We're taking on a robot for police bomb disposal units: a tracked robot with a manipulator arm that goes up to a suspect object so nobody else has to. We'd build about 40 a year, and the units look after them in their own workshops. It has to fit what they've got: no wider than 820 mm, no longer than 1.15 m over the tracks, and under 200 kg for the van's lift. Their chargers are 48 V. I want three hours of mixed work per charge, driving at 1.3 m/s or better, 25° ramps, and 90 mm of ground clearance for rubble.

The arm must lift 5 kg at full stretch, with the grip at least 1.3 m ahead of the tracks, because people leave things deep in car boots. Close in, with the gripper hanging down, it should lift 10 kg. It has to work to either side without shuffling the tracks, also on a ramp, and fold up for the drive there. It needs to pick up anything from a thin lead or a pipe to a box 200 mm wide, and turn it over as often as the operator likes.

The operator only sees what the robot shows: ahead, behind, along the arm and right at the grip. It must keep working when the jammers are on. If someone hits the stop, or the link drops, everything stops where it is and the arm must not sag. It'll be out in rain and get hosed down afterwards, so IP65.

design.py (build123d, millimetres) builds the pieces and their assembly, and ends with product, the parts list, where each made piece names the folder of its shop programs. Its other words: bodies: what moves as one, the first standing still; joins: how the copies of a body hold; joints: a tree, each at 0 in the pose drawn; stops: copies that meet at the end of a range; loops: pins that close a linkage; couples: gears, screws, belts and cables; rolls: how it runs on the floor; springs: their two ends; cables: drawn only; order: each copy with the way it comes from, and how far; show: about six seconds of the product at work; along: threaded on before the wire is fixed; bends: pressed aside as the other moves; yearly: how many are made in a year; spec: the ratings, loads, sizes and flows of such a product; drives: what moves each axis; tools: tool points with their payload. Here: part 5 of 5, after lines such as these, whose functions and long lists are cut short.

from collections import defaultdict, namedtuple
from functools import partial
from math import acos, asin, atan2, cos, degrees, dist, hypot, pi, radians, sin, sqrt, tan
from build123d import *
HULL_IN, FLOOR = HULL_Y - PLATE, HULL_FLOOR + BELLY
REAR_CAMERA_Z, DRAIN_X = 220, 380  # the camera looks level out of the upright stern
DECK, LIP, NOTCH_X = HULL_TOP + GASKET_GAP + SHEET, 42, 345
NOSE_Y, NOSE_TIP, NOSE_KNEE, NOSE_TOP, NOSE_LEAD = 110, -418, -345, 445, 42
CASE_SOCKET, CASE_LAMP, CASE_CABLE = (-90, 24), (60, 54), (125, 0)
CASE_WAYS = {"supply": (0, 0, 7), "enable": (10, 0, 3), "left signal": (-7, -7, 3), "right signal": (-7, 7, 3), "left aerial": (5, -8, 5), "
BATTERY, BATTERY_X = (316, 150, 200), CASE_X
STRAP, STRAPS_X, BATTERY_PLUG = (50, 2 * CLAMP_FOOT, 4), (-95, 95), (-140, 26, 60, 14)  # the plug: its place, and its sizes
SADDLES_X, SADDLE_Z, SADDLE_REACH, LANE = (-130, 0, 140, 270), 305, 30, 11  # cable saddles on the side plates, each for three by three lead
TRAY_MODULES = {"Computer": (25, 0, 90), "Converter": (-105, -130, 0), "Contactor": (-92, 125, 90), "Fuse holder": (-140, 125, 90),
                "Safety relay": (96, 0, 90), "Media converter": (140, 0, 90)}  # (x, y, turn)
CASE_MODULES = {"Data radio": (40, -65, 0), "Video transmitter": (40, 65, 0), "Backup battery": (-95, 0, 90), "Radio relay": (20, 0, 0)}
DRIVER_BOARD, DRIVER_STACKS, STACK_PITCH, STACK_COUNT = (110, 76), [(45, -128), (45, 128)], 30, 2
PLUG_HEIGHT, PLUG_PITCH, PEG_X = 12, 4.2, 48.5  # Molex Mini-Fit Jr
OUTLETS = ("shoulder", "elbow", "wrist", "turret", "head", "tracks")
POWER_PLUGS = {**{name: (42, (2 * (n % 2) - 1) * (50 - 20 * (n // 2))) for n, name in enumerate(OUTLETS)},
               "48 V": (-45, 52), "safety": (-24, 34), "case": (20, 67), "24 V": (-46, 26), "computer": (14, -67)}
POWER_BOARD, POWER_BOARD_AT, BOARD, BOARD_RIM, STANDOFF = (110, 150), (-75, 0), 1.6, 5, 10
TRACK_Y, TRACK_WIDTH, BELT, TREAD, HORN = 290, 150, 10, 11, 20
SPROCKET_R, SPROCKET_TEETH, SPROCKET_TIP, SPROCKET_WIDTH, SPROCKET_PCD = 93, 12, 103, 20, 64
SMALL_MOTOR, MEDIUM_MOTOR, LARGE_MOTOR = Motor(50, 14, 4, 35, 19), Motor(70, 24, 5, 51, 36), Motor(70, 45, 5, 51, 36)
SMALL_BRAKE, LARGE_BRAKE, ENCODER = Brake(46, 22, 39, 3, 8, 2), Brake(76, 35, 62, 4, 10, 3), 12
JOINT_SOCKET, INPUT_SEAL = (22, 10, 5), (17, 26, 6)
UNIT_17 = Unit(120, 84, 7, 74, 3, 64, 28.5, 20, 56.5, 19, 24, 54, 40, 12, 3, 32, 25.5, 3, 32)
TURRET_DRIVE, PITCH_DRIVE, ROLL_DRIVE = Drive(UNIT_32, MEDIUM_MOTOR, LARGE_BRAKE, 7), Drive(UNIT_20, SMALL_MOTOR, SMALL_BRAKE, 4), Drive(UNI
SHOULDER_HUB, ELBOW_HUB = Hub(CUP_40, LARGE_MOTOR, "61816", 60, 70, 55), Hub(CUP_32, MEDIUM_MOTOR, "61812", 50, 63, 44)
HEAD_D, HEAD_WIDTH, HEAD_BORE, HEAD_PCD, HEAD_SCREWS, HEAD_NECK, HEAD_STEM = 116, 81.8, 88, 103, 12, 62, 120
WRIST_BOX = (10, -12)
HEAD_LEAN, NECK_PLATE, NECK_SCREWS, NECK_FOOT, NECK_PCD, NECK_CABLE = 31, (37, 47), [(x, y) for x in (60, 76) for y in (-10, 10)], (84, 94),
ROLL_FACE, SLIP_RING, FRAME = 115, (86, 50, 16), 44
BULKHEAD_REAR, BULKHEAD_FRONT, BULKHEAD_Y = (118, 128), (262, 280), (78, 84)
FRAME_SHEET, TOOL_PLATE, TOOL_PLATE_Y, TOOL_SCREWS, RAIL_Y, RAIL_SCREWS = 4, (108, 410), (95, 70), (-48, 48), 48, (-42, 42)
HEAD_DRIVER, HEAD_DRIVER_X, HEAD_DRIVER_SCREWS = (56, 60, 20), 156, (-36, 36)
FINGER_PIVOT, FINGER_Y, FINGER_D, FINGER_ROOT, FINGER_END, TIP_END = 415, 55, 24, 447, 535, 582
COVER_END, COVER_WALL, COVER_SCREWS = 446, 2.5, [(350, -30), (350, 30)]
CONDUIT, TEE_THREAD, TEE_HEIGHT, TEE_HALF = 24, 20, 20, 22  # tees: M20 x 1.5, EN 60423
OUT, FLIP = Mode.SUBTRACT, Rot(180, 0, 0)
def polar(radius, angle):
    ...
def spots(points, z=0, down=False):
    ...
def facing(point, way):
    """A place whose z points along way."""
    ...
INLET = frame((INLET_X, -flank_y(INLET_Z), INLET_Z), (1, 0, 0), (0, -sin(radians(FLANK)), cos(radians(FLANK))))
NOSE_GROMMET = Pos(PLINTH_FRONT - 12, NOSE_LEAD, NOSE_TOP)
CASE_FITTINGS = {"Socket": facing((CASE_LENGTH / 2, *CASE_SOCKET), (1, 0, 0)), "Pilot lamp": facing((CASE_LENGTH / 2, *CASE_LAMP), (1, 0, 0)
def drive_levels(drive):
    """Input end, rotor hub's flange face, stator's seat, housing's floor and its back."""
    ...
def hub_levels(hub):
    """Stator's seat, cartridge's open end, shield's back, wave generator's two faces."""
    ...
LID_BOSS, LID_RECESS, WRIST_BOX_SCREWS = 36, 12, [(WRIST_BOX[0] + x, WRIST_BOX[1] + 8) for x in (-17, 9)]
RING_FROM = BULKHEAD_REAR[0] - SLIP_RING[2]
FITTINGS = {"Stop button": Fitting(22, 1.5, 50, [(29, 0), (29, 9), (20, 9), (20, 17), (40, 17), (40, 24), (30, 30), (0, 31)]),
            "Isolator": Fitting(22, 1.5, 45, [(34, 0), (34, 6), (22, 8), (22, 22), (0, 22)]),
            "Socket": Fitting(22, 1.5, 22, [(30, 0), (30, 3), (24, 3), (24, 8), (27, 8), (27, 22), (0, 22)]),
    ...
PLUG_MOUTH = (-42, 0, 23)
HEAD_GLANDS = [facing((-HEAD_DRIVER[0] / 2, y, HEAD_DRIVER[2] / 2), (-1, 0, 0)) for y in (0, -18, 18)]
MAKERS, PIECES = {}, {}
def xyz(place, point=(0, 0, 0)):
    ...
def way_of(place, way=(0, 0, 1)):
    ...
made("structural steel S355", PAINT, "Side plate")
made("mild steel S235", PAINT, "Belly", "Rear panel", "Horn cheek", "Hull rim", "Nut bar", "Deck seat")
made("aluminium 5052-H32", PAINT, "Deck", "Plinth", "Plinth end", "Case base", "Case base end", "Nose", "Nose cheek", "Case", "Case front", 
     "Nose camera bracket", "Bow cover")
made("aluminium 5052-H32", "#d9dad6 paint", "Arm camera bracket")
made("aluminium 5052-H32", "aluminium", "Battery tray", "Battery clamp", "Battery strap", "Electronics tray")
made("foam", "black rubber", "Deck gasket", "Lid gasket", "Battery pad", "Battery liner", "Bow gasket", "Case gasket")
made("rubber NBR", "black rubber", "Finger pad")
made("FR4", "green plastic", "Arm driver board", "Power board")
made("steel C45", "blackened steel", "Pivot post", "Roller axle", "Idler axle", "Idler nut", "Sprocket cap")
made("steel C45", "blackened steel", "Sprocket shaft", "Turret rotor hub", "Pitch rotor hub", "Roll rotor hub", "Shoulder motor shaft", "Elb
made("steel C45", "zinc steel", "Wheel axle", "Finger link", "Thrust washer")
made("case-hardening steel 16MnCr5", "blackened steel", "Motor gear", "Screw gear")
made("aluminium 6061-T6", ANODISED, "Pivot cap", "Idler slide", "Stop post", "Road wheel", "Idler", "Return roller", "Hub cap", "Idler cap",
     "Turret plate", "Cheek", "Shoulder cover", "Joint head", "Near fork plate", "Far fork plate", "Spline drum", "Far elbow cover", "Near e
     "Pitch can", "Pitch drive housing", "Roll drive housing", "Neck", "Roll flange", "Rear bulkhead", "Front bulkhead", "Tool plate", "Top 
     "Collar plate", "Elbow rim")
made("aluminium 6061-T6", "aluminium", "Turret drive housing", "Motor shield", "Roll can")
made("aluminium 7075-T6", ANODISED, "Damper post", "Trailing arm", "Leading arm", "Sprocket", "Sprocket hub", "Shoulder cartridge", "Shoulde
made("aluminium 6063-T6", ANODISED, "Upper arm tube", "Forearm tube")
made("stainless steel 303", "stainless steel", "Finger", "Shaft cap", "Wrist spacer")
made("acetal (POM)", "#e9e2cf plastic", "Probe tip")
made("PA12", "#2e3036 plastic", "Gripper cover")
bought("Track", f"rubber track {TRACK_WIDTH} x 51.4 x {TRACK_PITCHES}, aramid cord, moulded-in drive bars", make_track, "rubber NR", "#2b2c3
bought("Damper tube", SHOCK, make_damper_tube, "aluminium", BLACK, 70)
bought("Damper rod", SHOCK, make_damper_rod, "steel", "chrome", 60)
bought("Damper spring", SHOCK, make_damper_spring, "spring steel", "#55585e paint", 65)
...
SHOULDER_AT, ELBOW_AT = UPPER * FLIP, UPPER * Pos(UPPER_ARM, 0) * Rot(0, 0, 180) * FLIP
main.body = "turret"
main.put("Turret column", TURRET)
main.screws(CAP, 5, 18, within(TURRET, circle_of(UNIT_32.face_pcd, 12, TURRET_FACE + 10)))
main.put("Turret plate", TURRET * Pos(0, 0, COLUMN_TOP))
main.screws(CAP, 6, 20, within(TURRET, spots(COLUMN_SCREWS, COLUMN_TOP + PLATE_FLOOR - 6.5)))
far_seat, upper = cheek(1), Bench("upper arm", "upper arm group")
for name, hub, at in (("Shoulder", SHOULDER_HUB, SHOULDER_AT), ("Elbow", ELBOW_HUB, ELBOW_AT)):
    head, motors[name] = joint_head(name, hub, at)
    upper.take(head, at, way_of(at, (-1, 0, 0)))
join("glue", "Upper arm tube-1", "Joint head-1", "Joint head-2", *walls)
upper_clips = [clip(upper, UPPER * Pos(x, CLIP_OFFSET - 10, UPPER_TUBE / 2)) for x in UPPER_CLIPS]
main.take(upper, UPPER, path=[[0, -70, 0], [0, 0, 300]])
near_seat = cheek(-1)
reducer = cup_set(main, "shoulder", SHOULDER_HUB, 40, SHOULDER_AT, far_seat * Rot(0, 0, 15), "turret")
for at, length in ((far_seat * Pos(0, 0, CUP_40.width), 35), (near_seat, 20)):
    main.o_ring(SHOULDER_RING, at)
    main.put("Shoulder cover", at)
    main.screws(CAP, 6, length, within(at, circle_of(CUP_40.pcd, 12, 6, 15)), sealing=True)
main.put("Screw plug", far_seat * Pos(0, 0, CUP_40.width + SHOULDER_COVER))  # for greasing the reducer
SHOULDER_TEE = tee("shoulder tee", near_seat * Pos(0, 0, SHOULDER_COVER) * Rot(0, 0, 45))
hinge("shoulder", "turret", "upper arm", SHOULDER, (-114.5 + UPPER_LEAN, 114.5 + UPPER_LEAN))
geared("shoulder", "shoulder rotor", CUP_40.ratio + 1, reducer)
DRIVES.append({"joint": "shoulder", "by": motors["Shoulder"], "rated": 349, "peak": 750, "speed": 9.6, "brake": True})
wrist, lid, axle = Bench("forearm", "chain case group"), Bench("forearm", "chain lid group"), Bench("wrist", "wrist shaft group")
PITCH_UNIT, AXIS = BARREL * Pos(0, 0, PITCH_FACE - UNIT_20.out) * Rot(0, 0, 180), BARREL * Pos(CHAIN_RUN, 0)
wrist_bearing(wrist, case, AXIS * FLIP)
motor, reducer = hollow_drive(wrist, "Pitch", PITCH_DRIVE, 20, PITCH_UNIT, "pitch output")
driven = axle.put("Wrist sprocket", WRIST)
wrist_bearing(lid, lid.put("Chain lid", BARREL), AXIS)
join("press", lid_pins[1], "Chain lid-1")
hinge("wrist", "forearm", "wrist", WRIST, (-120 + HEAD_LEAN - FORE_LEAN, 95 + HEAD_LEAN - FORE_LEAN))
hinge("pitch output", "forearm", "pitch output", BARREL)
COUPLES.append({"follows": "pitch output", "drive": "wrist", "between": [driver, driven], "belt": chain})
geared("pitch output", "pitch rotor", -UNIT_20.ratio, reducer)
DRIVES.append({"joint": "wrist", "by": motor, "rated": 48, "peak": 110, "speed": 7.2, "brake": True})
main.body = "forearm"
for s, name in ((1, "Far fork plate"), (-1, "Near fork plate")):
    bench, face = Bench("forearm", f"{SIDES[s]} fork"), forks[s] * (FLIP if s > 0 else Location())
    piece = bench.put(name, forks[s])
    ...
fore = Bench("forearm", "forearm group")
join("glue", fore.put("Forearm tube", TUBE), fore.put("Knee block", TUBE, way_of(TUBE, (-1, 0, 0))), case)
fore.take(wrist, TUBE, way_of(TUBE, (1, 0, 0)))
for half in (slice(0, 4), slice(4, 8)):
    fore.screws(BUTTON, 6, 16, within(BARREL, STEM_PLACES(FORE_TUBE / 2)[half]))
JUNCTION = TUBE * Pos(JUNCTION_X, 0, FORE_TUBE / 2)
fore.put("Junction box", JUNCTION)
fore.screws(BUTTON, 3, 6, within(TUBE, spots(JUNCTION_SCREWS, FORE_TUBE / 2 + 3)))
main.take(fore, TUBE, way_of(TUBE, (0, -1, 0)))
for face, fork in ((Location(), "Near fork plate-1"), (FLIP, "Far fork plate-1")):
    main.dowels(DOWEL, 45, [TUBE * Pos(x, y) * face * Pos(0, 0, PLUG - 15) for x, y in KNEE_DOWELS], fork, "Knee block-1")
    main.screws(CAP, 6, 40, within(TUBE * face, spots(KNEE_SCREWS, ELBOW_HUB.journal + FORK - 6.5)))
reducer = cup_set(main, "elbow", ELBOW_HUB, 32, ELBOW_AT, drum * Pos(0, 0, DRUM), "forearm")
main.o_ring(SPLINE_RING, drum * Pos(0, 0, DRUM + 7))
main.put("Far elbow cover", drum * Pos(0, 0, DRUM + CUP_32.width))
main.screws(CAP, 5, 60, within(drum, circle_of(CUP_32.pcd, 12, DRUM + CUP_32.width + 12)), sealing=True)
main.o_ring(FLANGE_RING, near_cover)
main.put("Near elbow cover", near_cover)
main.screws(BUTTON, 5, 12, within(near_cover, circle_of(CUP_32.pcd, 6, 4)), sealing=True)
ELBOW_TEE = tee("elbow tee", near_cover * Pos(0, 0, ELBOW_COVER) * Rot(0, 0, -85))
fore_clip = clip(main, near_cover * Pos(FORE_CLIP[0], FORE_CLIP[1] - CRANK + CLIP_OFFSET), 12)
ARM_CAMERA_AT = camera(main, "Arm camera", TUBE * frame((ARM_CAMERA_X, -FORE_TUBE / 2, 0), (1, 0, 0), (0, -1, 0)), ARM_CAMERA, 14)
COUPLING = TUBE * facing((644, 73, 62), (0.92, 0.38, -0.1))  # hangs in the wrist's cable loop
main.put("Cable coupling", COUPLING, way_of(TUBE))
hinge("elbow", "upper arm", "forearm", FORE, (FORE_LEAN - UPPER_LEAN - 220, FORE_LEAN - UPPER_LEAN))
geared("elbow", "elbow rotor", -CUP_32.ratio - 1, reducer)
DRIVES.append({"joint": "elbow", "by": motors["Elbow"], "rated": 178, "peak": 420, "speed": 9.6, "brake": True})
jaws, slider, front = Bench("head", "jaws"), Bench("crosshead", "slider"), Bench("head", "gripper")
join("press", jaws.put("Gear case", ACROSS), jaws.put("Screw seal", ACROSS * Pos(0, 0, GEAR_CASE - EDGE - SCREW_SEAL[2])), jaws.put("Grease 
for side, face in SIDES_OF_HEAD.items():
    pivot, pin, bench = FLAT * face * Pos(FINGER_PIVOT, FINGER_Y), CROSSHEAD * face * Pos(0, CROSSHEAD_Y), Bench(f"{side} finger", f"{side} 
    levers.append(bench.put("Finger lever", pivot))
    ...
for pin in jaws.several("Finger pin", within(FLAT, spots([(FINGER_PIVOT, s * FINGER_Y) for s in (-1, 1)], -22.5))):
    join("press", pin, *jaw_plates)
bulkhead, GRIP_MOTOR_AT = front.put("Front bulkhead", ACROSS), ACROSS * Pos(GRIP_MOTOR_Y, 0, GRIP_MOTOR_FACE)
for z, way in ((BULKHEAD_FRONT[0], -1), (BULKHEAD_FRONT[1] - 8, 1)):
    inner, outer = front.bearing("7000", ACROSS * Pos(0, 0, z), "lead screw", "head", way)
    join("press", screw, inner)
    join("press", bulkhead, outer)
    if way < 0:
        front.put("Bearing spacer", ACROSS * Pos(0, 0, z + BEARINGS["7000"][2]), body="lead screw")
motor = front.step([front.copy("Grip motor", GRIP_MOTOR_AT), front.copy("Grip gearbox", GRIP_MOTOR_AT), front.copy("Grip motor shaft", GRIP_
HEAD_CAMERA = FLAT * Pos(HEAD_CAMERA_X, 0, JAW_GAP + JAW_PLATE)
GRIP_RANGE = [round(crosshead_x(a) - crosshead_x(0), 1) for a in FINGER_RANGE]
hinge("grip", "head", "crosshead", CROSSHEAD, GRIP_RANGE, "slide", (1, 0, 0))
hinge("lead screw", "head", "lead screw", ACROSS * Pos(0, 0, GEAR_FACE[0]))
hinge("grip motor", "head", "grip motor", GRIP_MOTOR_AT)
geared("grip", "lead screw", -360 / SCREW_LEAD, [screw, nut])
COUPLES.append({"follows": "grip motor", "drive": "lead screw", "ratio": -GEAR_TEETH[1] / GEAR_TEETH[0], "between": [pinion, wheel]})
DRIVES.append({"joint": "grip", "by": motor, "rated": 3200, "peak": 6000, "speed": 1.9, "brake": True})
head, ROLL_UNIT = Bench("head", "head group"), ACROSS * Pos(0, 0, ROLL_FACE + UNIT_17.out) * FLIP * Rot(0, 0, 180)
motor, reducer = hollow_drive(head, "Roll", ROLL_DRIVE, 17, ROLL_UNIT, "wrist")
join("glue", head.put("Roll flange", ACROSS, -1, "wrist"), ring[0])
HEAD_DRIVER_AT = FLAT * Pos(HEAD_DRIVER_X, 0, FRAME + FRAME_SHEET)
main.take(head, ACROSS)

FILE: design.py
for face in (WRIST, WRIST * FLIP):
    main.screws(BUTTON, 5, 20, within(face, spots(NECK_SCREWS, NECK_PLATE[1])), body="wrist")
hinge("wrist roll", "wrist", "head", ACROSS * Pos(0, 0, ROLL_FACE))
geared("wrist roll", "roll rotor", -UNIT_17.ratio, reducer)
DRIVES.append({"joint": "wrist roll", "by": motor, "rated": 24, "peak": 54, "speed": 28, "brake": True})


# ---------------------------------------------------------------- cables
# Rails
#   48 V, 80 A fuse: battery > fuse holder > isolator > contactor > two track drivers (25 A, 60 A peak; 16 mm2) and the power board (30 A),
#       which fuses four arm driver boards (7 A peak each) at 10 A and the head driver at 5 A. All return by the fuse holder's minus bar. The charge socket has a 15 A fuse of its own.
#       A shunt regulator at each track driver holds the rail under 56 V, and burns the 210 J of a stop from full speed.
#   24 V, 10 A: converter, fed ahead of the contactor > power board > safety relay with the contactor's coil, seven brakes (4.1 A), backup battery's charger.
#       Each brake outlet and the charger has a fast 1.5 A fuse, which clears a pinched lead in 10 ms; a reservoir behind diodes carries the 12 V rail for 25 ms.
#   12 V, 3 A: power board > computer > media converter, and each camera by a fused pair of its own. The backup battery feeds both radios and the pilot lamp through the radio relay,
#       which the isolator's auxiliary contact opens, and the computer for work on the fibre.
#   5 V: each driver's own regulator > its encoder and Hall sensors. The encoders keep their count without power.
# Stop: each of the safety relay's two channels runs through one contact of the stop button and one of the power board's watchdog relay.
#   Its instant contacts cut the brake rail, which also is the track drivers' torque-off input; Zener clamps let the brakes bite within 50 ms.
#   The arm's drivers see the rail fall and hold still, until the delayed contacts open the contactor 0.5 s later. Computer, cameras and radios stay on.
#   Nothing restarts until the operator resets at the console: the computer's relay output then pulses the reset input, through the contactor's mirror contact.
# Drives: one hybrid cable each carries phases, Hall sensors, encoder and brake.
#   track motors: track drivers, direct. Turret: arm driver board 4, direct.
#   shoulder, elbow, wrist: boards 1, 2, 3 > conduit plug > conduit; shoulder and elbow branch off through the tees on their axes,
#   and wind and unwind in a spiral on the way to their sockets; wrist: junction box.
#   wrist roll, grip: head driver. Five circuits reach it (48 V, brake rail, minus, CAN pair): power board > conduit > junction box > coiled cord > wrist box > slip ring.
# Sensors: nose, rear, arm and head cameras go to the computer; the head camera's 12 V pair and video pair take the slip ring's other four circuits.
#   The computer reaches all drivers by CAN, both radios by leads of their own, and the fibre socket through the media converter. There is no fan: the hull gives off the heat.
CABLES = []


def on(body, place, *points):
    """Points of a cable in a place's own coordinates; three more numbers give its direction there."""
    return [[body, xyz(place, p[:3]), way_of(place, p[3:]) if p[3:] else None] for p in points]


def leaving(place, body="hull", z=0):
    return on(body, place, (0, 0, z, *UP))


def entering(place, body="hull", z=0):
    return on(body, place, (0, 0, z, *DOWN))


def inboard(*points):
    return on("hull", Location(), *points)


def clipped(body, clip_at, way=1):
    return on(body, clip_at, (0, 0, 0, way, 0, 0))


def cable(d, *stretches, finish="black rubber"):
    through = sum(stretches, [])
    for before, here, after in zip(through, through[1:], through[2:]):
        ways = [(Vector(b[1]) - Vector(a[1])).normalized() for a, b in ((before, here), (here, after))]
        here[2] = here[2] or [round(v, 4) for v in (ways[0] + ways[1]).normalized()]
    CABLES.append({"d": d, "finish": finish, "through": through})


def behind(name, y=0):
    """The inner end of a fitting."""
    return SOCKETS[name] * Pos(0, y, -FITTINGS[name].length) * FLIP


def arched(start, end, z):
    """From one upright socket over to another."""
    middle = (start.position + end.position) / 2
    return leaving(start) + inboard((middle.X, middle.Y, z)) + entering(end)


def loom(start, s, lane, z, to=SADDLES_X[-1]):
    """From a socket on the tray, across at a height, and aft through the saddles of one side in a lane of its own."""
    y, level, at = s * (HULL_IN - SADDLE_REACH + LANE * (lane % 3 - 1)), SADDLE_Z + LANE * (lane // 3 - 1), start.position
    passed = [x for x in SADDLES_X if at.X + 60 < x <= to]
    return leaving(start) + inboard((at.X + 10, (3 * at.Y + y) / 4, z), (passed[0] - 45, y - s * 16, level - 12), *[(x, y, level, 1, 0, 0) for x in passed])


# Supply and stop circuit
RED = "#a3201c rubber"
minus, plus = within(BAY, spots([(BATTERY_PLUG[0], y) for y in (-15, 15)], BATTERY[2] + BATTERY_PLUG[3]))
computer, converter, contactor, fuse, safety, media = (SOCKETS[name] for name in TRAY_MODULES)
minus_bar, fuse_in, fuse_out, charge_fuse = fuse
switched, coil_socket, isolated = contactor
board = {name: POWER_AT * Pos(x, y, BOARD + PLUG_HEIGHT) for name, (x, y) in POWER_PLUGS.items()}
cable(8, leaving(fuse_in), inboard((-280, 92, 250), (-110, 50, 280), (-22, 24, 348)), entering(plus), finish=RED)
cable(8, leaving(minus_bar), inboard((-284, 76, 244), (-110, 30, 276), (-22, -8, 348)), entering(minus))
cable(8, loom(fuse_out, 1, 6, 262), inboard((318, 110, 300), (322, 5, 262)), entering(behind("Isolator", 5)), finish=RED)
cable(8, loom(isolated, 1, 3, 250), inboard((328, 100, 272), (336, 5, 246)), entering(behind("Isolator", -5)), finish=RED)
for start, lane, y, finish in ((charge_fuse, 8, -4, RED), (minus_bar, 7, 4, "black rubber")):
    cable(4, loom(start, 1, lane, 276), inboard((346, 130 - 2 * y, 268), (372, 56 - y, 236)), entering(behind("Charge socket", y)), finish=finish)
cable(4, arched(isolated, converter[0], 232), finish=RED)
cable(6, arched(switched, board["48 V"], 216), finish=RED)
cable(6, arched(minus_bar, board["48 V"] * Pos(0, -8), 196))
cable(5, arched(converter[1], board["24 V"], 206))
cable(6, arched(board["safety"], safety[2], 226))
cable(5, arched(safety[3], coil_socket, 236))
cable(3, arched(computer[3], safety[1], 218))
cable(5, loom(safety[0], -1, 5, 236), inboard((340, -140, 250), (362, -104, 226)), entering(behind("Stop button")))
cable(5, arched(board["computer"], computer[0], 208))

# Tracks: motor, plus, minus, brake rail with CAN, and the shunt regulator
for s, side in SIDES.items():
    driver = SOCKETS[f"{side} Track driver"][::-s]
    for d, start, k, finish in ((8, switched, 1, RED), (8, minus_bar, 2, "black rubber"), (5, board["tracks"], 3, "black rubber")):
        x = driver[k].position.X
        cable(d, loom(start, s, k - 1, 256 - 10 * k, x - 40), inboard((x - 10, s * (140 + 10 * k), 276)), entering(driver[k]), finish=finish)
    ends = [driver[0 if s > 0 else 4], SOCKETS[f"{side} track motor"]], [driver[4 if s > 0 else 0], SOCKETS[f"{side} Shunt regulator"][0]]
    for d, (start, end) in zip((9, 6), ends):
        cable(d, leaving(start), inboard(((start.position.X + end.position.X) / 2, s * 154, 250 if d > 6 else 258)), entering(end))


def through_case(name):
    """Up through a way of the case's grommet."""
    x, y, _ = CASE_WAYS[name]
    return on("hull", CASE * Pos(CASE_CABLE), (x, y, -20, *UP), (x, y, 12, *UP))


# Cameras, fibre, deck case and antennas
cable(4, loom(computer[2], -1, 4, 240), inboard((332, -90, 240), (385, -12, REAR_CAMERA_Z)), entering(behind("Rear camera")))
cable(4, arched(computer[5], media[0], 230))
cable(3, leaving(media[1]), inboard((-52, 60, 250), (-44, 150, 294), *[(x, HULL_IN - SADDLE_REACH + LANE, SADDLE_Z, 1, 0, 0) for x in SADDLES_X[1:]], (366, 128, 244)), entering(behind("Fibre socket")))
cable(4, leaving(computer[6]), inboard((-200, 36, 252), (-300, 40, 290)), on("hull", NOSE_GROMMET, (0, 0, DECK - NOSE_TOP, *UP), (0, 0, 4, *UP), (0, -4, 30), (-4, -20, 52)), on("hull", NOSE_CAMERA_AT, (30, 0, 6, -1, 0, 0)))
radio, video, backup, relay = (SOCKETS[name] for name in CASE_MODULES)
cable(7, loom(board["case"], -1, 7, 262, SADDLES_X[2]), inboard((228, -122, 334), (274, -34, 346)), through_case("supply"), inboard((240, 0, 468), (150, 0, 482), (84, 0, 484)), entering(backup[0]))
cable(5, leaving(backup[0]), inboard((90, -8, 478), (140, -4, 456)), entering(relay[0]))

cable(3, leaving(behind("Isolator")), inboard((326, -30, 284), (320, -10, 322)), through_case("enable"), inboard((250, 6, 456), (190, 4, 454)), entering(relay[1]))
for module, outlet, port, lane, s in ((radio, relay[2], computer[1], 3, -1), (video, relay[3], computer[7], 4, 1)):
    cable(4, leaving(outlet), inboard((160, 32 * s, 452)), entering(module[0]))
    cable(3, loom(port, s, lane, 246, SADDLES_X[2]), inboard((190, 150 * s, 330), (260, 50 * s, 340)), through_case(f"{SIDES[s]} signal"), inboard((240, 22 * s, 466), (196, 52 * s, 468)), entering(module[1]))
    cable(5, leaving(ANTENNAS[s > 0] * Pos(0, 0, -FITTINGS["Antenna"].length) * FLIP), inboard((400, 168 * s, 322), (345, 160 * s, 330), (304, 90 * s, 340), (286, 30 * s, 350)),
          through_case(f"{SIDES[s]} aerial"), inboard((262, 36 * s, 460)), entering(module[3]))
for module, name in zip((radio, video), CASE_FITTINGS):
    cable(3, leaving(module[2]), inboard((250, behind(name).position.Y, 466)), entering(behind(name)))
cable(2, on("hull", SOCKETS["Socket"], (0, -13.5, 10, 0, -1, 0), (-9, -30, 11), (0, -42, 15), (9, -30, 19), (0, -13.5, 18, 0, 1, 0)), finish="stainless steel")  # the cap's lanyard


def drive_leads(body, place, drive, fork):
    """From where a hollow drive's cable forks to its motor, brake and encoder."""
    _, _, _, floor, back = drive_levels(drive)
    r, b, brake_z = drive.motor.od / 2, drive.brake, back - drive.brake.length
    cable(2.5, on(body, place, (*fork, 0, 0, 1), (r + 6.5, 0, floor - 1), (r - 2, 0, floor + 4, -1, 0, 0)))
    cable(2, on(body, place, (*fork, 0, 0, -1), (b.od / 2, 0, back - 20, -1, 0, 0)))
    cable(2, on(body, place, (*fork, 0, 0, -1), (b.od / 2 + 3, 0, brake_z), (16, 0, brake_z - 7, -1, 0, 0)))


def hub_leads(place, hub):
    """The same inside a joint head, from its socket."""
    (_, end, back, _, _), b = hub_levels(hub), LARGE_BRAKE
    brake_z, gap, side = back - b.length, (b.od + HEAD_BORE - 5) / 4, JOINT_SOCKET[0] / 2
    z = brake_z - ENCODER - JOINT_SOCKET[2] / 2
    cable(2.5, on("upper arm", place, (side, 0, z, 1, 0, 0), (20, 0, z + 5, *UP), (27, 0, brake_z - 2.6, 1, 0, 0), (gap - 4, 0, brake_z - 2.6, 1, 0, 0), (gap, 0, brake_z + 2, *UP), (gap, 0, back - 2, *UP), (31, 0, end + 3.5, *UP)))
    cable(2, on("upper arm", place, (-side, 2, z, -1, 0, 0), (-21, 2, brake_z - 1, *UP)))
    cable(2, on("upper arm", place, (-side, -2, z, -1, 0, 0), (-19, -2, z + 4.5, *UP), (-16, -2, z + 8, 1, 0, 0)))


SPIRAL, SPIRAL_TURNS = (10, 29), 3


def spiral(body, place, hub, z):
    """A flat cable lies as a clock spring under the cover, and takes up the joint's turn."""
    count, socket_z = 4 * SPIRAL_TURNS, hub_levels(hub)[2] - LARGE_BRAKE.length - ENCODER - JOINT_SOCKET[2]
    turns = [on(body if k < count / 2 else "upper arm", place, (*polar(SPIRAL[0] + (SPIRAL[1] - SPIRAL[0]) * k / count, 90 * k), z, *polar(1, 90 * k + 87), 0)) for k in range(1, count + 1)]
    return sum(turns, []) + on("upper arm", place, (12, 23, z + 3), (-2, 12, (z + socket_z) / 2), (0, 0, socket_z, 0, -0.7, 0.7))


# Arm driver boards: supply and bus in, joint cable out
PLUG_END = INLET * Pos(0, 0, -FITTINGS["Conduit plug"].length) * FLIP
TURRET_FORK = (MEDIUM_MOTOR.od / 2 + 12, 0, drive_levels(TURRET_DRIVE)[4] - 8)
to_conduit = lambda n: inboard((-226 + 9 * n, -88, 320)) + entering(PLUG_END * Pos(*polar(9, 72 * n)))
for n, (at, name) in enumerate(zip(PLACES["Arm driver board"], OUTLETS)):
    s, level, mouth, end = 2 * (n % 2) - 1, n // 2, BOARD + PLUG_HEIGHT / 2 - 1, DRIVER_BOARD[0] / 2
    cable(5, leaving(board[name]), inboard((-190, s * (78 - 6 * level), 204 + 8 * level), (-84, s * (96 - 4 * level), 210 + 8 * level)), on("hull", at, (end + 22, -s * 14, mouth + 20), (end, 0, mouth, -1, 0, 0)))
    start = on("hull", at, (-end, 0, mouth, -1, 0, 0), (-end - 31 + 9 * level, -s * 10 * level, mouth + 28, *UP))
    if name == "turret":
        cable(7, start, inboard((-180, 50, 272)), on("hull", TURRET_UNIT, (*TURRET_FORK, 0, 0, 1)))
    else:
        cable(7, start, inboard((-232, 70, 262), (-226, -40, 276)) * (s > 0), to_conduit(n))
cable(5, leaving(board["head"]), inboard((-208, -50, 250)), to_conduit(3))
cable(5, leaving(computer[4]), inboard((-170, -40, 256)), to_conduit(4))
drive_leads("hull", TURRET_UNIT, TURRET_DRIVE, TURRET_FORK)


def teed(body, place):
    return on(body, place, (-TEE_HALF, 0, TEE_HEIGHT, 1, 0, 0), (TEE_HALF, 0, TEE_HEIGHT, 1, 0, 0))


# The conduit, and its branches into shoulder and elbow
# Its loop is long enough for the turret's and the shoulder's whole travel; how far it stands out to the side
conduit_loop = inboard((-285, -186, 415), (-393, -259, 337), (-435, -319, 365), (-428, -351, 440)) + on("turret", Location(), (-335, -341, 514), (-310, -315, 537), (-278, -191, 568))
to_shoulder = on("hull", INLET, (*PLUG_MOUTH, -1, 0, 0)) + conduit_loop
to_elbow = to_shoulder + teed("shoulder tee", SHOULDER_TEE) + on("upper arm", UPPER, (92, -24, 138)) + [clipped("upper arm", at)[0] for at in upper_clips] + on("upper arm", UPPER, (490, -40, 88))
cable(CONDUIT, to_elbow, teed("elbow tee", ELBOW_TEE), on("forearm", FORE, (100, -100, 88)), clipped("forearm", fore_clip), on("forearm", JUNCTION, (-20, 0, 18, 1, 0, 0)))
for body, inside, at, place, hub, z in (("shoulder tee", to_shoulder, SHOULDER_TEE, SHOULDER_AT, SHOULDER_HUB, -110), ("elbow tee", to_elbow, ELBOW_TEE, ELBOW_AT, ELBOW_HUB, -68)):
    cable(2.5, inside, teed(body, at)[:1], on(body, at, (0, 0, 8, *DOWN), (0, 0, -6, *DOWN)), spiral(body, place, hub, z))
    hub_leads(place, hub)

# Forearm: camera, pitch drive, and the coiled cord to the wrist box
cable(4, on("forearm", JUNCTION, (0, -27, 14, 0, -1, 0)), on("forearm", TUBE, (285, -50, 44), (231, -56, 40)),
      on("forearm", ARM_CAMERA_AT, (-2, -38, -69), (-32, -36, -33), (-42, -34, -2), (-26, -30, 39), (16, -22, 57), (56, -12, 42), (62, -4, 14), (36, 0, 0, -1, 0, 0)))
PITCH_FORK, ROLL_FORK = ((SMALL_MOTOR.od / 2 + 6, 0, drive_levels(drive)[4] - 8) for drive in (PITCH_DRIVE, ROLL_DRIVE))
cable(6, on("forearm", JUNCTION, (20, 27, 14, 0, 1, 0)), on("forearm", TUBE, (342, 48, 28, *DOWN), (338, 46, -36), (346, 16, -84)), on("forearm", PITCH_UNIT, (52, 0, PITCH_FORK[2], -1, 0, 0), (*PITCH_FORK, -1, 0, 0)))
drive_leads("forearm", PITCH_UNIT, PITCH_DRIVE, PITCH_FORK)
COIL_FROM, COIL_PITCH, COIL_TURNS, COIL_R, COIL_Y = 275, 14, 15, 13, -70
coil = [(COIL_FROM + COIL_PITCH * k / 4, COIL_Y - COIL_R * cos(k * pi / 2), COIL_R * sin(k * pi / 2), COIL_PITCH / 2 / pi / COIL_R, sin(k * pi / 2), cos(k * pi / 2)) for k in range(1, 4 * COIL_TURNS + 1)]
box_sockets = [BARREL * facing((WRIST_BOX[0] + 38, WRIST_BOX[1] + dy, LID_BOSS + 14), (1, 0, 0)) for dy in (-10, 12)]
cable(6, on("forearm", JUNCTION, (-8, -27, 22, 0, -1, 0)), on("forearm", TUBE, (296, -56, 50), (272, -84, 30), *coil, (530, -60, 20), (590, -32, 42), (610, 10, 46), (560, 30, 52)), entering(box_sockets[1], "forearm"))

# Round the wrist to the slip ring, and on from it inside the head
RIM = SLIP_RING[0] / 2
cable(6, leaving(box_sockets[0], "forearm"), on("forearm", TUBE, (560, 6, 58), (600, 50, 66)), on("forearm", COUPLING, (0, 0, -16, *UP), (0, 0, 16, *UP)),
      on("wrist", ACROSS, (38, -82, 30), (6, -60, 62), (0, -NECK_CABLE, NECK_FOOT[0] + 4, *UP), (0, -RIM, RING_FROM + 2.5, 0, 0.85, 0.55)))
ring_z, glands = RING_FROM + SLIP_RING[2] - 6, within(HEAD_DRIVER_AT, [p * Pos(0, 0, 4) for p in HEAD_GLANDS])
cable(4, on("head", ACROSS, (0, RIM, ring_z, 0, 1, 0)), entering(glands[0], "head"))
cable(4, leaving(glands[1], "head"), on("head", ACROSS, (-38, 56, 110), (-62, 24, 110), (-60, 0, 128, *UP), (-58, 0, 195)), on("head", ROLL_UNIT, (*ROLL_FORK, -1, 0, 0)))
drive_leads("head", ROLL_UNIT, ROLL_DRIVE, ROLL_FORK)
cable(4, leaving(glands[2], "head"), on("head", ACROSS, (38, 56, 110), (62, 24, 110), (60, 0, 128, *UP)), on("head", GRIP_MOTOR_AT, (0, -7, -115, *UP)))
cable(3, on("head", ACROSS, (*polar(RIM, 78), ring_z, 0, 1, 0)), on("head", HEAD_DRIVER_AT, *[(s * HEAD_DRIVER[0] / 2, 9, HEAD_DRIVER[2] + 2, 1, 0, 0) for s in (-1, 1)]),
      on("head", FLAT, (BULKHEAD_FRONT[1], 0, FRAME + FRAME_SHEET + 2), (COVER_SCREWS[0][0], 0, FRAME - 2)), on("head", HEAD_CAMERA, (-26, 0, 15, 1, 0, 0)))


def copies(name):
    piece = MAKERS[name]()
    return [place * piece for place in PLACES[name]]


if __name__ == "__main__":
    assembly = Compound(children=[
        *copies("Belly"),  # Belly
        *copies("Blind nut M6"),  # Blind nut M6
        *copies("Clinch nut M6"),  # Clinch nut M6
        *copies("Side plate"),  # Side plate
        *copies("Nut bar"),  # Nut bar
        *copies("Horn cheek"),  # Horn cheek
        *copies("Rear panel"),  # Rear panel
        *copies("Hull rim"),  # Hull rim
        *copies("Deck seat"),  # Deck seat
        *copies("Stop button"),  # Stop button
        *copies("Lock nut M22"),  # Lock nut M22
        *copies("Isolator"),  # Isolator
        *copies("Socket"),  # Socket
        *copies("Charge socket"),  # Charge socket
        *copies("Fibre socket"),  # Fibre socket
        *copies("Drain plug"),  # Drain plug
        *copies("Rear camera"),  # Rear camera
        *copies("O-ring 40"),  # O-ring 40
        *copies("O-ring 31"),  # O-ring 31
        *copies("Pivot post"),  # Pivot post
        *copies("Damper post"),  # Damper post
        *copies("Roller axle"),  # Roller axle
        *copies("Stop post"),  # Stop post
        *copies("Bump stop"),  # Bump stop
        *copies("Flange bolt M10x35"),  # Flange bolt M10x35
        *copies("Sealing flange bolt M10x20"),  # Sealing flange bolt M10x20
        *copies("Track gearbox"),  # Track gearbox
        *copies("Track gearbox output"),  # Track gearbox output
        *copies("Track gearbox input"),  # Track gearbox input
        *copies("Track motor"),  # Track motor
        *copies("Track motor rotor"),  # Track motor rotor
        *copies("Cap screw M6x20"),  # Cap screw M6x20
        *copies("Sprocket shaft"),  # Sprocket shaft
        *copies("Bearing 6206 inner"),  # Bearing 6206 inner
        *copies("Bearing 6206 outer"),  # Bearing 6206 outer
        *copies("Key 8x50"),  # Key 8x50
        *copies("Bearing housing"),  # Bearing housing
        *copies("Sprocket shaft seal"),  # Sprocket shaft seal
        *copies("O-ring 107"),  # O-ring 107
        *copies("Sealing cap screw M8x30"),  # Sealing cap screw M8x30
        *copies("Sprocket"),  # Sprocket
        *copies("Sprocket hub"),  # Sprocket hub
        *copies("Sprocket cap"),  # Sprocket cap
        *copies("Pivot cap"),  # Pivot cap
        *copies("Button screw M8x20"),  # Button screw M8x20
        *copies("Idler slide"),  # Idler slide
        *copies("Idler nut"),  # Idler nut
        *copies("Jack nut"),  # Jack nut
        *copies("Jack screw M8x65"),  # Jack screw M8x65
        *copies("Cap screw M10x30"),  # Cap screw M10x30
        *copies("Idler axle"),  # Idler axle
        *copies("Idler"),  # Idler
        *copies("Bearing 6004 inner"),  # Bearing 6004 inner
        *copies("Bearing 6004 outer"),  # Bearing 6004 outer
        *copies("Idler cap"),  # Idler cap
        *copies("Cap screw M10x150"),  # Cap screw M10x150
        *copies("Return roller"),  # Return roller
        *copies("Hub cap"),  # Hub cap
        *copies("Button screw M8x25"),  # Button screw M8x25
        *copies("Leading arm"),  # Leading arm
        *copies("Pivot bush"),  # Pivot bush
        *copies("Wheel axle"),  # Wheel axle
        *copies("Damper tube"),  # Damper tube
        *copies("Damper rod"),  # Damper rod
        *copies("Damper bumper"),  # Damper bumper
        *copies("Damper spring"),  # Damper spring
        *copies("Rebound ring"),  # Rebound ring
        *copies("Damper adjuster"),  # Damper adjuster
        *copies("Shoulder screw"),  # Shoulder screw
        *copies("Wheel spacer"),  # Wheel spacer
        *copies("Road wheel"),  # Road wheel
        *copies("Trailing arm"),  # Trailing arm
        *copies("Battery tray"),  # Battery tray
        *copies("Battery clamp"),  # Battery clamp
        *copies("Clinch nut M4"),  # Clinch nut M4
        *copies("Battery liner"),  # Battery liner
        *copies("Track driver"),  # Track driver
        *copies("Button screw M4x8"),  # Button screw M4x8
        *copies("Shunt regulator"),  # Shunt regulator
        *copies("Sealing button screw M6x12"),  # Sealing button screw M6x12
        *copies("Deck"),  # Deck
        *copies("Plinth"),  # Plinth
        *copies("Plinth end"),  # Plinth end
        *copies("Case base"),  # Case base
        *copies("Nose"),  # Nose
        *copies("Blind nut M5"),  # Blind nut M5
        *copies("Case base end"),  # Case base end
        *copies("Nose cheek"),  # Nose cheek
        *copies("Nose grommet"),  # Nose grommet
        *copies("Conduit plug"),  # Conduit plug
        *copies("Lock nut M32"),  # Lock nut M32
        *copies("Antenna"),  # Antenna
        *copies("Lock nut M16"),  # Lock nut M16
        *copies("Turret seat"),  # Turret seat
        *copies("Turret seal"),  # Turret seal
        *copies("Reducer 32 housing"),  # Reducer 32 housing
        *copies("Reducer 32 output"),  # Reducer 32 output
        *copies("Reducer 32 input"),  # Reducer 32 input
        *copies("Turret rotor hub"),  # Turret rotor hub
        *copies("Cap screw M4x10"),  # Cap screw M4x10
        *copies("Medium rotor"),  # Medium rotor
        *copies("Turret drive housing"),  # Turret drive housing
        *copies("Medium stator"),  # Medium stator
        *copies("Key 3x10"),  # Key 3x10
        *copies("Large brake"),  # Large brake
        *copies("Large brake disc"),  # Large brake disc
        *copies("Large encoder"),  # Large encoder
        *copies("Large encoder hub"),  # Large encoder hub
        *copies("Button screw M4x45"),  # Button screw M4x45
        *copies("Cap screw M5x30"),  # Cap screw M5x30
        *copies("O-ring 180"),  # O-ring 180
        *copies("Deck gasket"),  # Deck gasket
        *copies("Lip shim"),  # Lip shim
        *copies("Button screw M6x16"),  # Button screw M6x16
        *copies("Button screw M6x12"),  # Button screw M6x12
        *copies("Track"),  # Track
        *copies("Battery"),  # Battery

        *copies("Battery strap"),  # Battery strap
        *copies("Battery pad"),  # Battery pad
        *copies("Electronics tray"),  # Electronics tray
        *copies("Board standoff"),  # Board standoff
        *copies("Computer"),  # Computer
        *copies("Converter"),  # Converter
        *copies("Contactor"),  # Contactor
        *copies("Fuse holder"),  # Fuse holder
        *copies("Safety relay"),  # Safety relay
        *copies("Media converter"),  # Media converter
        *copies("Power board"),  # Power board
        *copies("Board fuse 10 A"),  # Board fuse 10 A
        *copies("Board fuse 5 A"),  # Board fuse 5 A
        *copies("Cap screw M3x8"),  # Cap screw M3x8
        *copies("Arm driver board"),  # Arm driver board
        *copies("Stack standoff"),  # Stack standoff
        *copies("Cable saddle"),  # Cable saddle
        *copies("Bow cover"),  # Bow cover
        *copies("Bow gasket"),  # Bow gasket
        *copies("Limiter"),  # Limiter
        *copies("Rubber mount"),  # Rubber mount
        *copies("Sealing button screw M6x8"),  # Sealing button screw M6x8
        *copies("Button screw M6x10"),  # Button screw M6x10
        *copies("Nose camera bracket"),  # Nose camera bracket
        *copies("Button screw M5x12"),  # Button screw M5x12
        *copies("Nose camera"),  # Nose camera
        *copies("Case"),  # Case
        *copies("Case front"),  # Case front
        *copies("Case rear"),  # Case rear
        *copies("Blind nut M4"),  # Blind nut M4
        *copies("Case grommet"),  # Case grommet
        *copies("Pilot lamp"),  # Pilot lamp
        *copies("Data radio"),  # Data radio
        *copies("Video transmitter"),  # Video transmitter
        *copies("Backup battery"),  # Backup battery
        *copies("Radio relay"),  # Radio relay
        *copies("Case gasket"),  # Case gasket
        *copies("Case lid"),  # Case lid
        *copies("Lid end"),  # Lid end
        *copies("Lid gasket"),  # Lid gasket
        *copies("Hinge base"),  # Hinge base
        *copies("Hinge leaf"),  # Hinge leaf
        *copies("Case handle"),  # Case handle
        *copies("Latch base"),  # Latch base
        *copies("Latch lever"),  # Latch lever
        *copies("Turret column"),  # Turret column
        *copies("Cap screw M5x18"),  # Cap screw M5x18
        *copies("Turret plate"),  # Turret plate
        *copies("Cheek"),  # Cheek
        *copies("Bearing 61816 inner"),  # Bearing 61816 inner
        *copies("Bearing 61816 outer"),  # Bearing 61816 outer
        *copies("Dowel 8x20"),  # Dowel 8x20
        *copies("Cap screw M6x45"),  # Cap screw M6x45
        *copies("Upper arm tube"),  # Upper arm tube
        *copies("Shoulder cartridge"),  # Shoulder cartridge
        *copies("Input seal"),  # Input seal
        *copies("Large stator"),  # Large stator
        *copies("Shoulder motor shaft"),  # Shoulder motor shaft
        *copies("Large rotor"),  # Large rotor
        *copies("Bearing 6903 inner"),  # Bearing 6903 inner
        *copies("Bearing 6903 outer"),  # Bearing 6903 outer
        *copies("Bearing 6001 inner"),  # Bearing 6001 inner
        *copies("Bearing 6001 outer"),  # Bearing 6001 outer
        *copies("Motor shield"),  # Motor shield
        *copies("Cap screw M3x16"),  # Cap screw M3x16
        *copies("Joint socket"),  # Joint socket
        *copies("Joint head"),  # Joint head
        *copies("Shoulder end cap"),  # Shoulder end cap
        *copies("Cap screw M5x25"),  # Cap screw M5x25
        *copies("Elbow cartridge"),  # Elbow cartridge
        *copies("Elbow motor shaft"),  # Elbow motor shaft
        *copies("Elbow end cap"),  # Elbow end cap
        *copies("Cap screw M5x16"),  # Cap screw M5x16
        *copies("Collar plate"),  # Collar plate
        *copies("Elbow rim"),  # Elbow rim
        *copies("Conduit clip"),  # Conduit clip
        *copies("Flexspline 40"),  # Flexspline 40
        *copies("Cap screw M10x20"),  # Cap screw M10x20
        *copies("Circular spline 40"),  # Circular spline 40
        *copies("Key 5x12"),  # Key 5x12
        *copies("Wave generator 40"),  # Wave generator 40
        *copies("Shaft cap"),  # Shaft cap
        *copies("Button screw M5x16"),  # Button screw M5x16
        *copies("O-ring 130"),  # O-ring 130
        *copies("Shoulder cover"),  # Shoulder cover
        *copies("Sealing cap screw M6x35"),  # Sealing cap screw M6x35
        *copies("Sealing cap screw M6x20"),  # Sealing cap screw M6x20
        *copies("Screw plug"),  # Screw plug
        *copies("Tee stem"),  # Tee stem
        *copies("Tee"),  # Tee
        *copies("Chain case"),  # Chain case
        *copies("Bearing 32005 inner"),  # Bearing 32005 inner
        *copies("Bearing 32005 outer"),  # Bearing 32005 outer
        *copies("Wrist seal"),  # Wrist seal
        *copies("Reducer 20 housing"),  # Reducer 20 housing
        *copies("Reducer 20 output"),  # Reducer 20 output
        *copies("Reducer 20 input"),  # Reducer 20 input
        *copies("Pitch rotor hub"),  # Pitch rotor hub
        *copies("Cap screw M3x10"),  # Cap screw M3x10
        *copies("Small rotor"),  # Small rotor
        *copies("Pitch drive housing"),  # Pitch drive housing
        *copies("Small stator"),  # Small stator
        *copies("Key 2x10"),  # Key 2x10
        *copies("Small brake"),  # Small brake
        *copies("Small brake disc"),  # Small brake disc
        *copies("Small encoder"),  # Small encoder
        *copies("Small encoder hub"),  # Small encoder hub
        *copies("Cap screw M3x30"),  # Cap screw M3x30
        *copies("Cap screw M3x20"),  # Cap screw M3x20
        *copies("Pitch can"),  # Pitch can
        *copies("Button screw M3x8"),  # Button screw M3x8
        *copies("Pitch output hub"),  # Pitch output hub
        *copies("Key 6x20"),  # Key 6x20
        *copies("Drive sprocket"),  # Drive sprocket
        *copies("Wrist shaft"),  # Wrist shaft
        *copies("Key 8x28"),  # Key 8x28
        *copies("Wrist sprocket"),  # Wrist sprocket
        *copies("Chain"),  # Chain
        *copies("Chain lid"),  # Chain lid
        *copies("Dowel 10x16"),  # Dowel 10x16
        *copies("Cap screw M4x12"),  # Cap screw M4x12
        *copies("Chain hatch"),  # Chain hatch
        *copies("Wrist box"),  # Wrist box
        *copies("Cap screw M4x16"),  # Cap screw M4x16
        *copies("Wrist spacer"),  # Wrist spacer
        *copies("Key 8x10"),  # Key 8x10
        *copies("Neck plate"),  # Neck plate
        *copies("Far fork plate"),  # Far fork plate

        *copies("Bearing 61812 inner"),  # Bearing 61812 inner
        *copies("Bearing 61812 outer"),  # Bearing 61812 outer
        *copies("Near fork plate"),  # Near fork plate
        *copies("Forearm tube"),  # Forearm tube
        *copies("Knee block"),  # Knee block
        *copies("Junction box"),  # Junction box
        *copies("Button screw M3x6"),  # Button screw M3x6
        *copies("Dowel 8x45"),  # Dowel 8x45
        *copies("Cap screw M6x40"),  # Cap screw M6x40
        *copies("Spline drum"),  # Spline drum
        *copies("Flexspline 32"),  # Flexspline 32
        *copies("Cap screw M8x16"),  # Cap screw M8x16
        *copies("Circular spline 32"),  # Circular spline 32
        *copies("Wave generator 32"),  # Wave generator 32
        *copies("O-ring 110"),  # O-ring 110
        *copies("Far elbow cover"),  # Far elbow cover
        *copies("Sealing cap screw M5x60"),  # Sealing cap screw M5x60
        *copies("Near elbow cover"),  # Near elbow cover
        *copies("Sealing button screw M5x12"),  # Sealing button screw M5x12
        *copies("Button screw M4x12"),  # Button screw M4x12
        *copies("Arm camera bracket"),  # Arm camera bracket
        *copies("Arm camera"),  # Arm camera
        *copies("Cable coupling"),  # Cable coupling
        *copies("Lead screw"),  # Lead screw
        *copies("Lead nut"),  # Lead nut
        *copies("Crosshead"),  # Crosshead
        *copies("Gear case"),  # Gear case
        *copies("Screw seal"),  # Screw seal
        *copies("Grease cap"),  # Grease cap
        *copies("Finger lever"),  # Finger lever
        *copies("Finger"),  # Finger
        *copies("Link pin"),  # Link pin
        *copies("Finger pad"),  # Finger pad
        *copies("Probe tip"),  # Probe tip
        *copies("Tip pin"),  # Tip pin
        *copies("Finger link"),  # Finger link
        *copies("Jaw plate"),  # Jaw plate
        *copies("Cap screw M4x14"),  # Cap screw M4x14
        *copies("Finger pin"),  # Finger pin
        *copies("Screw gear"),  # Screw gear
        *copies("Front bulkhead"),  # Front bulkhead
        *copies("Bearing 7000 inner"),  # Bearing 7000 inner
        *copies("Bearing 7000 outer"),  # Bearing 7000 outer
        *copies("Bearing spacer"),  # Bearing spacer
        *copies("Grip motor"),  # Grip motor
        *copies("Grip gearbox"),  # Grip gearbox
        *copies("Grip motor shaft"),  # Grip motor shaft
        *copies("Motor gear"),  # Motor gear
        *copies("Set screw M4x6"),  # Set screw M4x6
        *copies("Thrust washer"),  # Thrust washer
        *copies("Gripper cover"),  # Gripper cover
        *copies("Head camera"),  # Head camera
        *copies("Rear bulkhead"),  # Rear bulkhead
        *copies("Reducer 17 housing"),  # Reducer 17 housing
        *copies("Reducer 17 output"),  # Reducer 17 output
        *copies("Reducer 17 input"),  # Reducer 17 input
        *copies("Roll rotor hub"),  # Roll rotor hub
        *copies("Roll drive housing"),  # Roll drive housing
        *copies("Roll can"),  # Roll can
        *copies("Slip ring stator"),  # Slip ring stator
        *copies("Slip ring rotor"),  # Slip ring rotor
        *copies("Roll flange"),  # Roll flange
        *copies("Cap screw M3x14"),  # Cap screw M3x14
        *copies("Neck"),  # Neck
        *copies("Tool plate"),  # Tool plate
        *copies("Top rail"),  # Top rail
        *copies("Button screw M4x14"),  # Button screw M4x14
        *copies("Head driver"),  # Head driver
        *copies("Button screw M5x20"),  # Button screw M5x20
    ])


def driven(way):
    return {"roll": way, **{f"{side} track": round(degrees(way / (SPROCKET_R + BELT / 2)), 1) for side in SIDES.values()}}


product = {
    "name": "Tracked bomb disposal robot",
    "yearly": 40,
    "pieces": {name: piece for name, piece in PIECES.items() if name in PLACES},
    "bodies": dict(BODIES),
    "joins": JOINS,
    "joints": JOINTS,
    "stops": STOPS,
    "loops": LOOPS,
    "couples": COUPLES,
    "springs": SPRINGS,
    "bends": BENDS,
    "drives": DRIVES,
    "tools": [{"on": "Finger-1", "at": xyz(FLAT, (FINGER_END - 20, 0, 0)), "payload_kg": 5}],  # stretched out; 10 close in, with the head hanging
    "rolls": {"along": [-1, 0, 0], "wheels": []},
    "cables": CABLES,
    "order": GROUPS + main.steps,
    "show": [
        {"move": driven(500), "seconds": 1.5},
        {"move": {"turret": -25, "shoulder": 22, "elbow": -62, "wrist": 20, "wrist roll": 90, "grip": GRIP_RANGE[1]}, "seconds": 1.5},
        {"move": {"shoulder": 52, "elbow": -68, "wrist": 38}, "seconds": 1},
        {"move": {"grip": 0}, "seconds": 0.7},
        {"move": {"turret": 20, "shoulder": 15, "elbow": -105, "wrist": 30, "wrist roll": 0}, "seconds": 1.5},
        {"move": driven(0), "seconds": 1.5},
    ],
    "spec": {"size": [None, 2 * TRACK_Y + TRACK_WIDTH, None], "grams": 160000, "volts": 48, "ip": 65, "run_hours": 3},
}
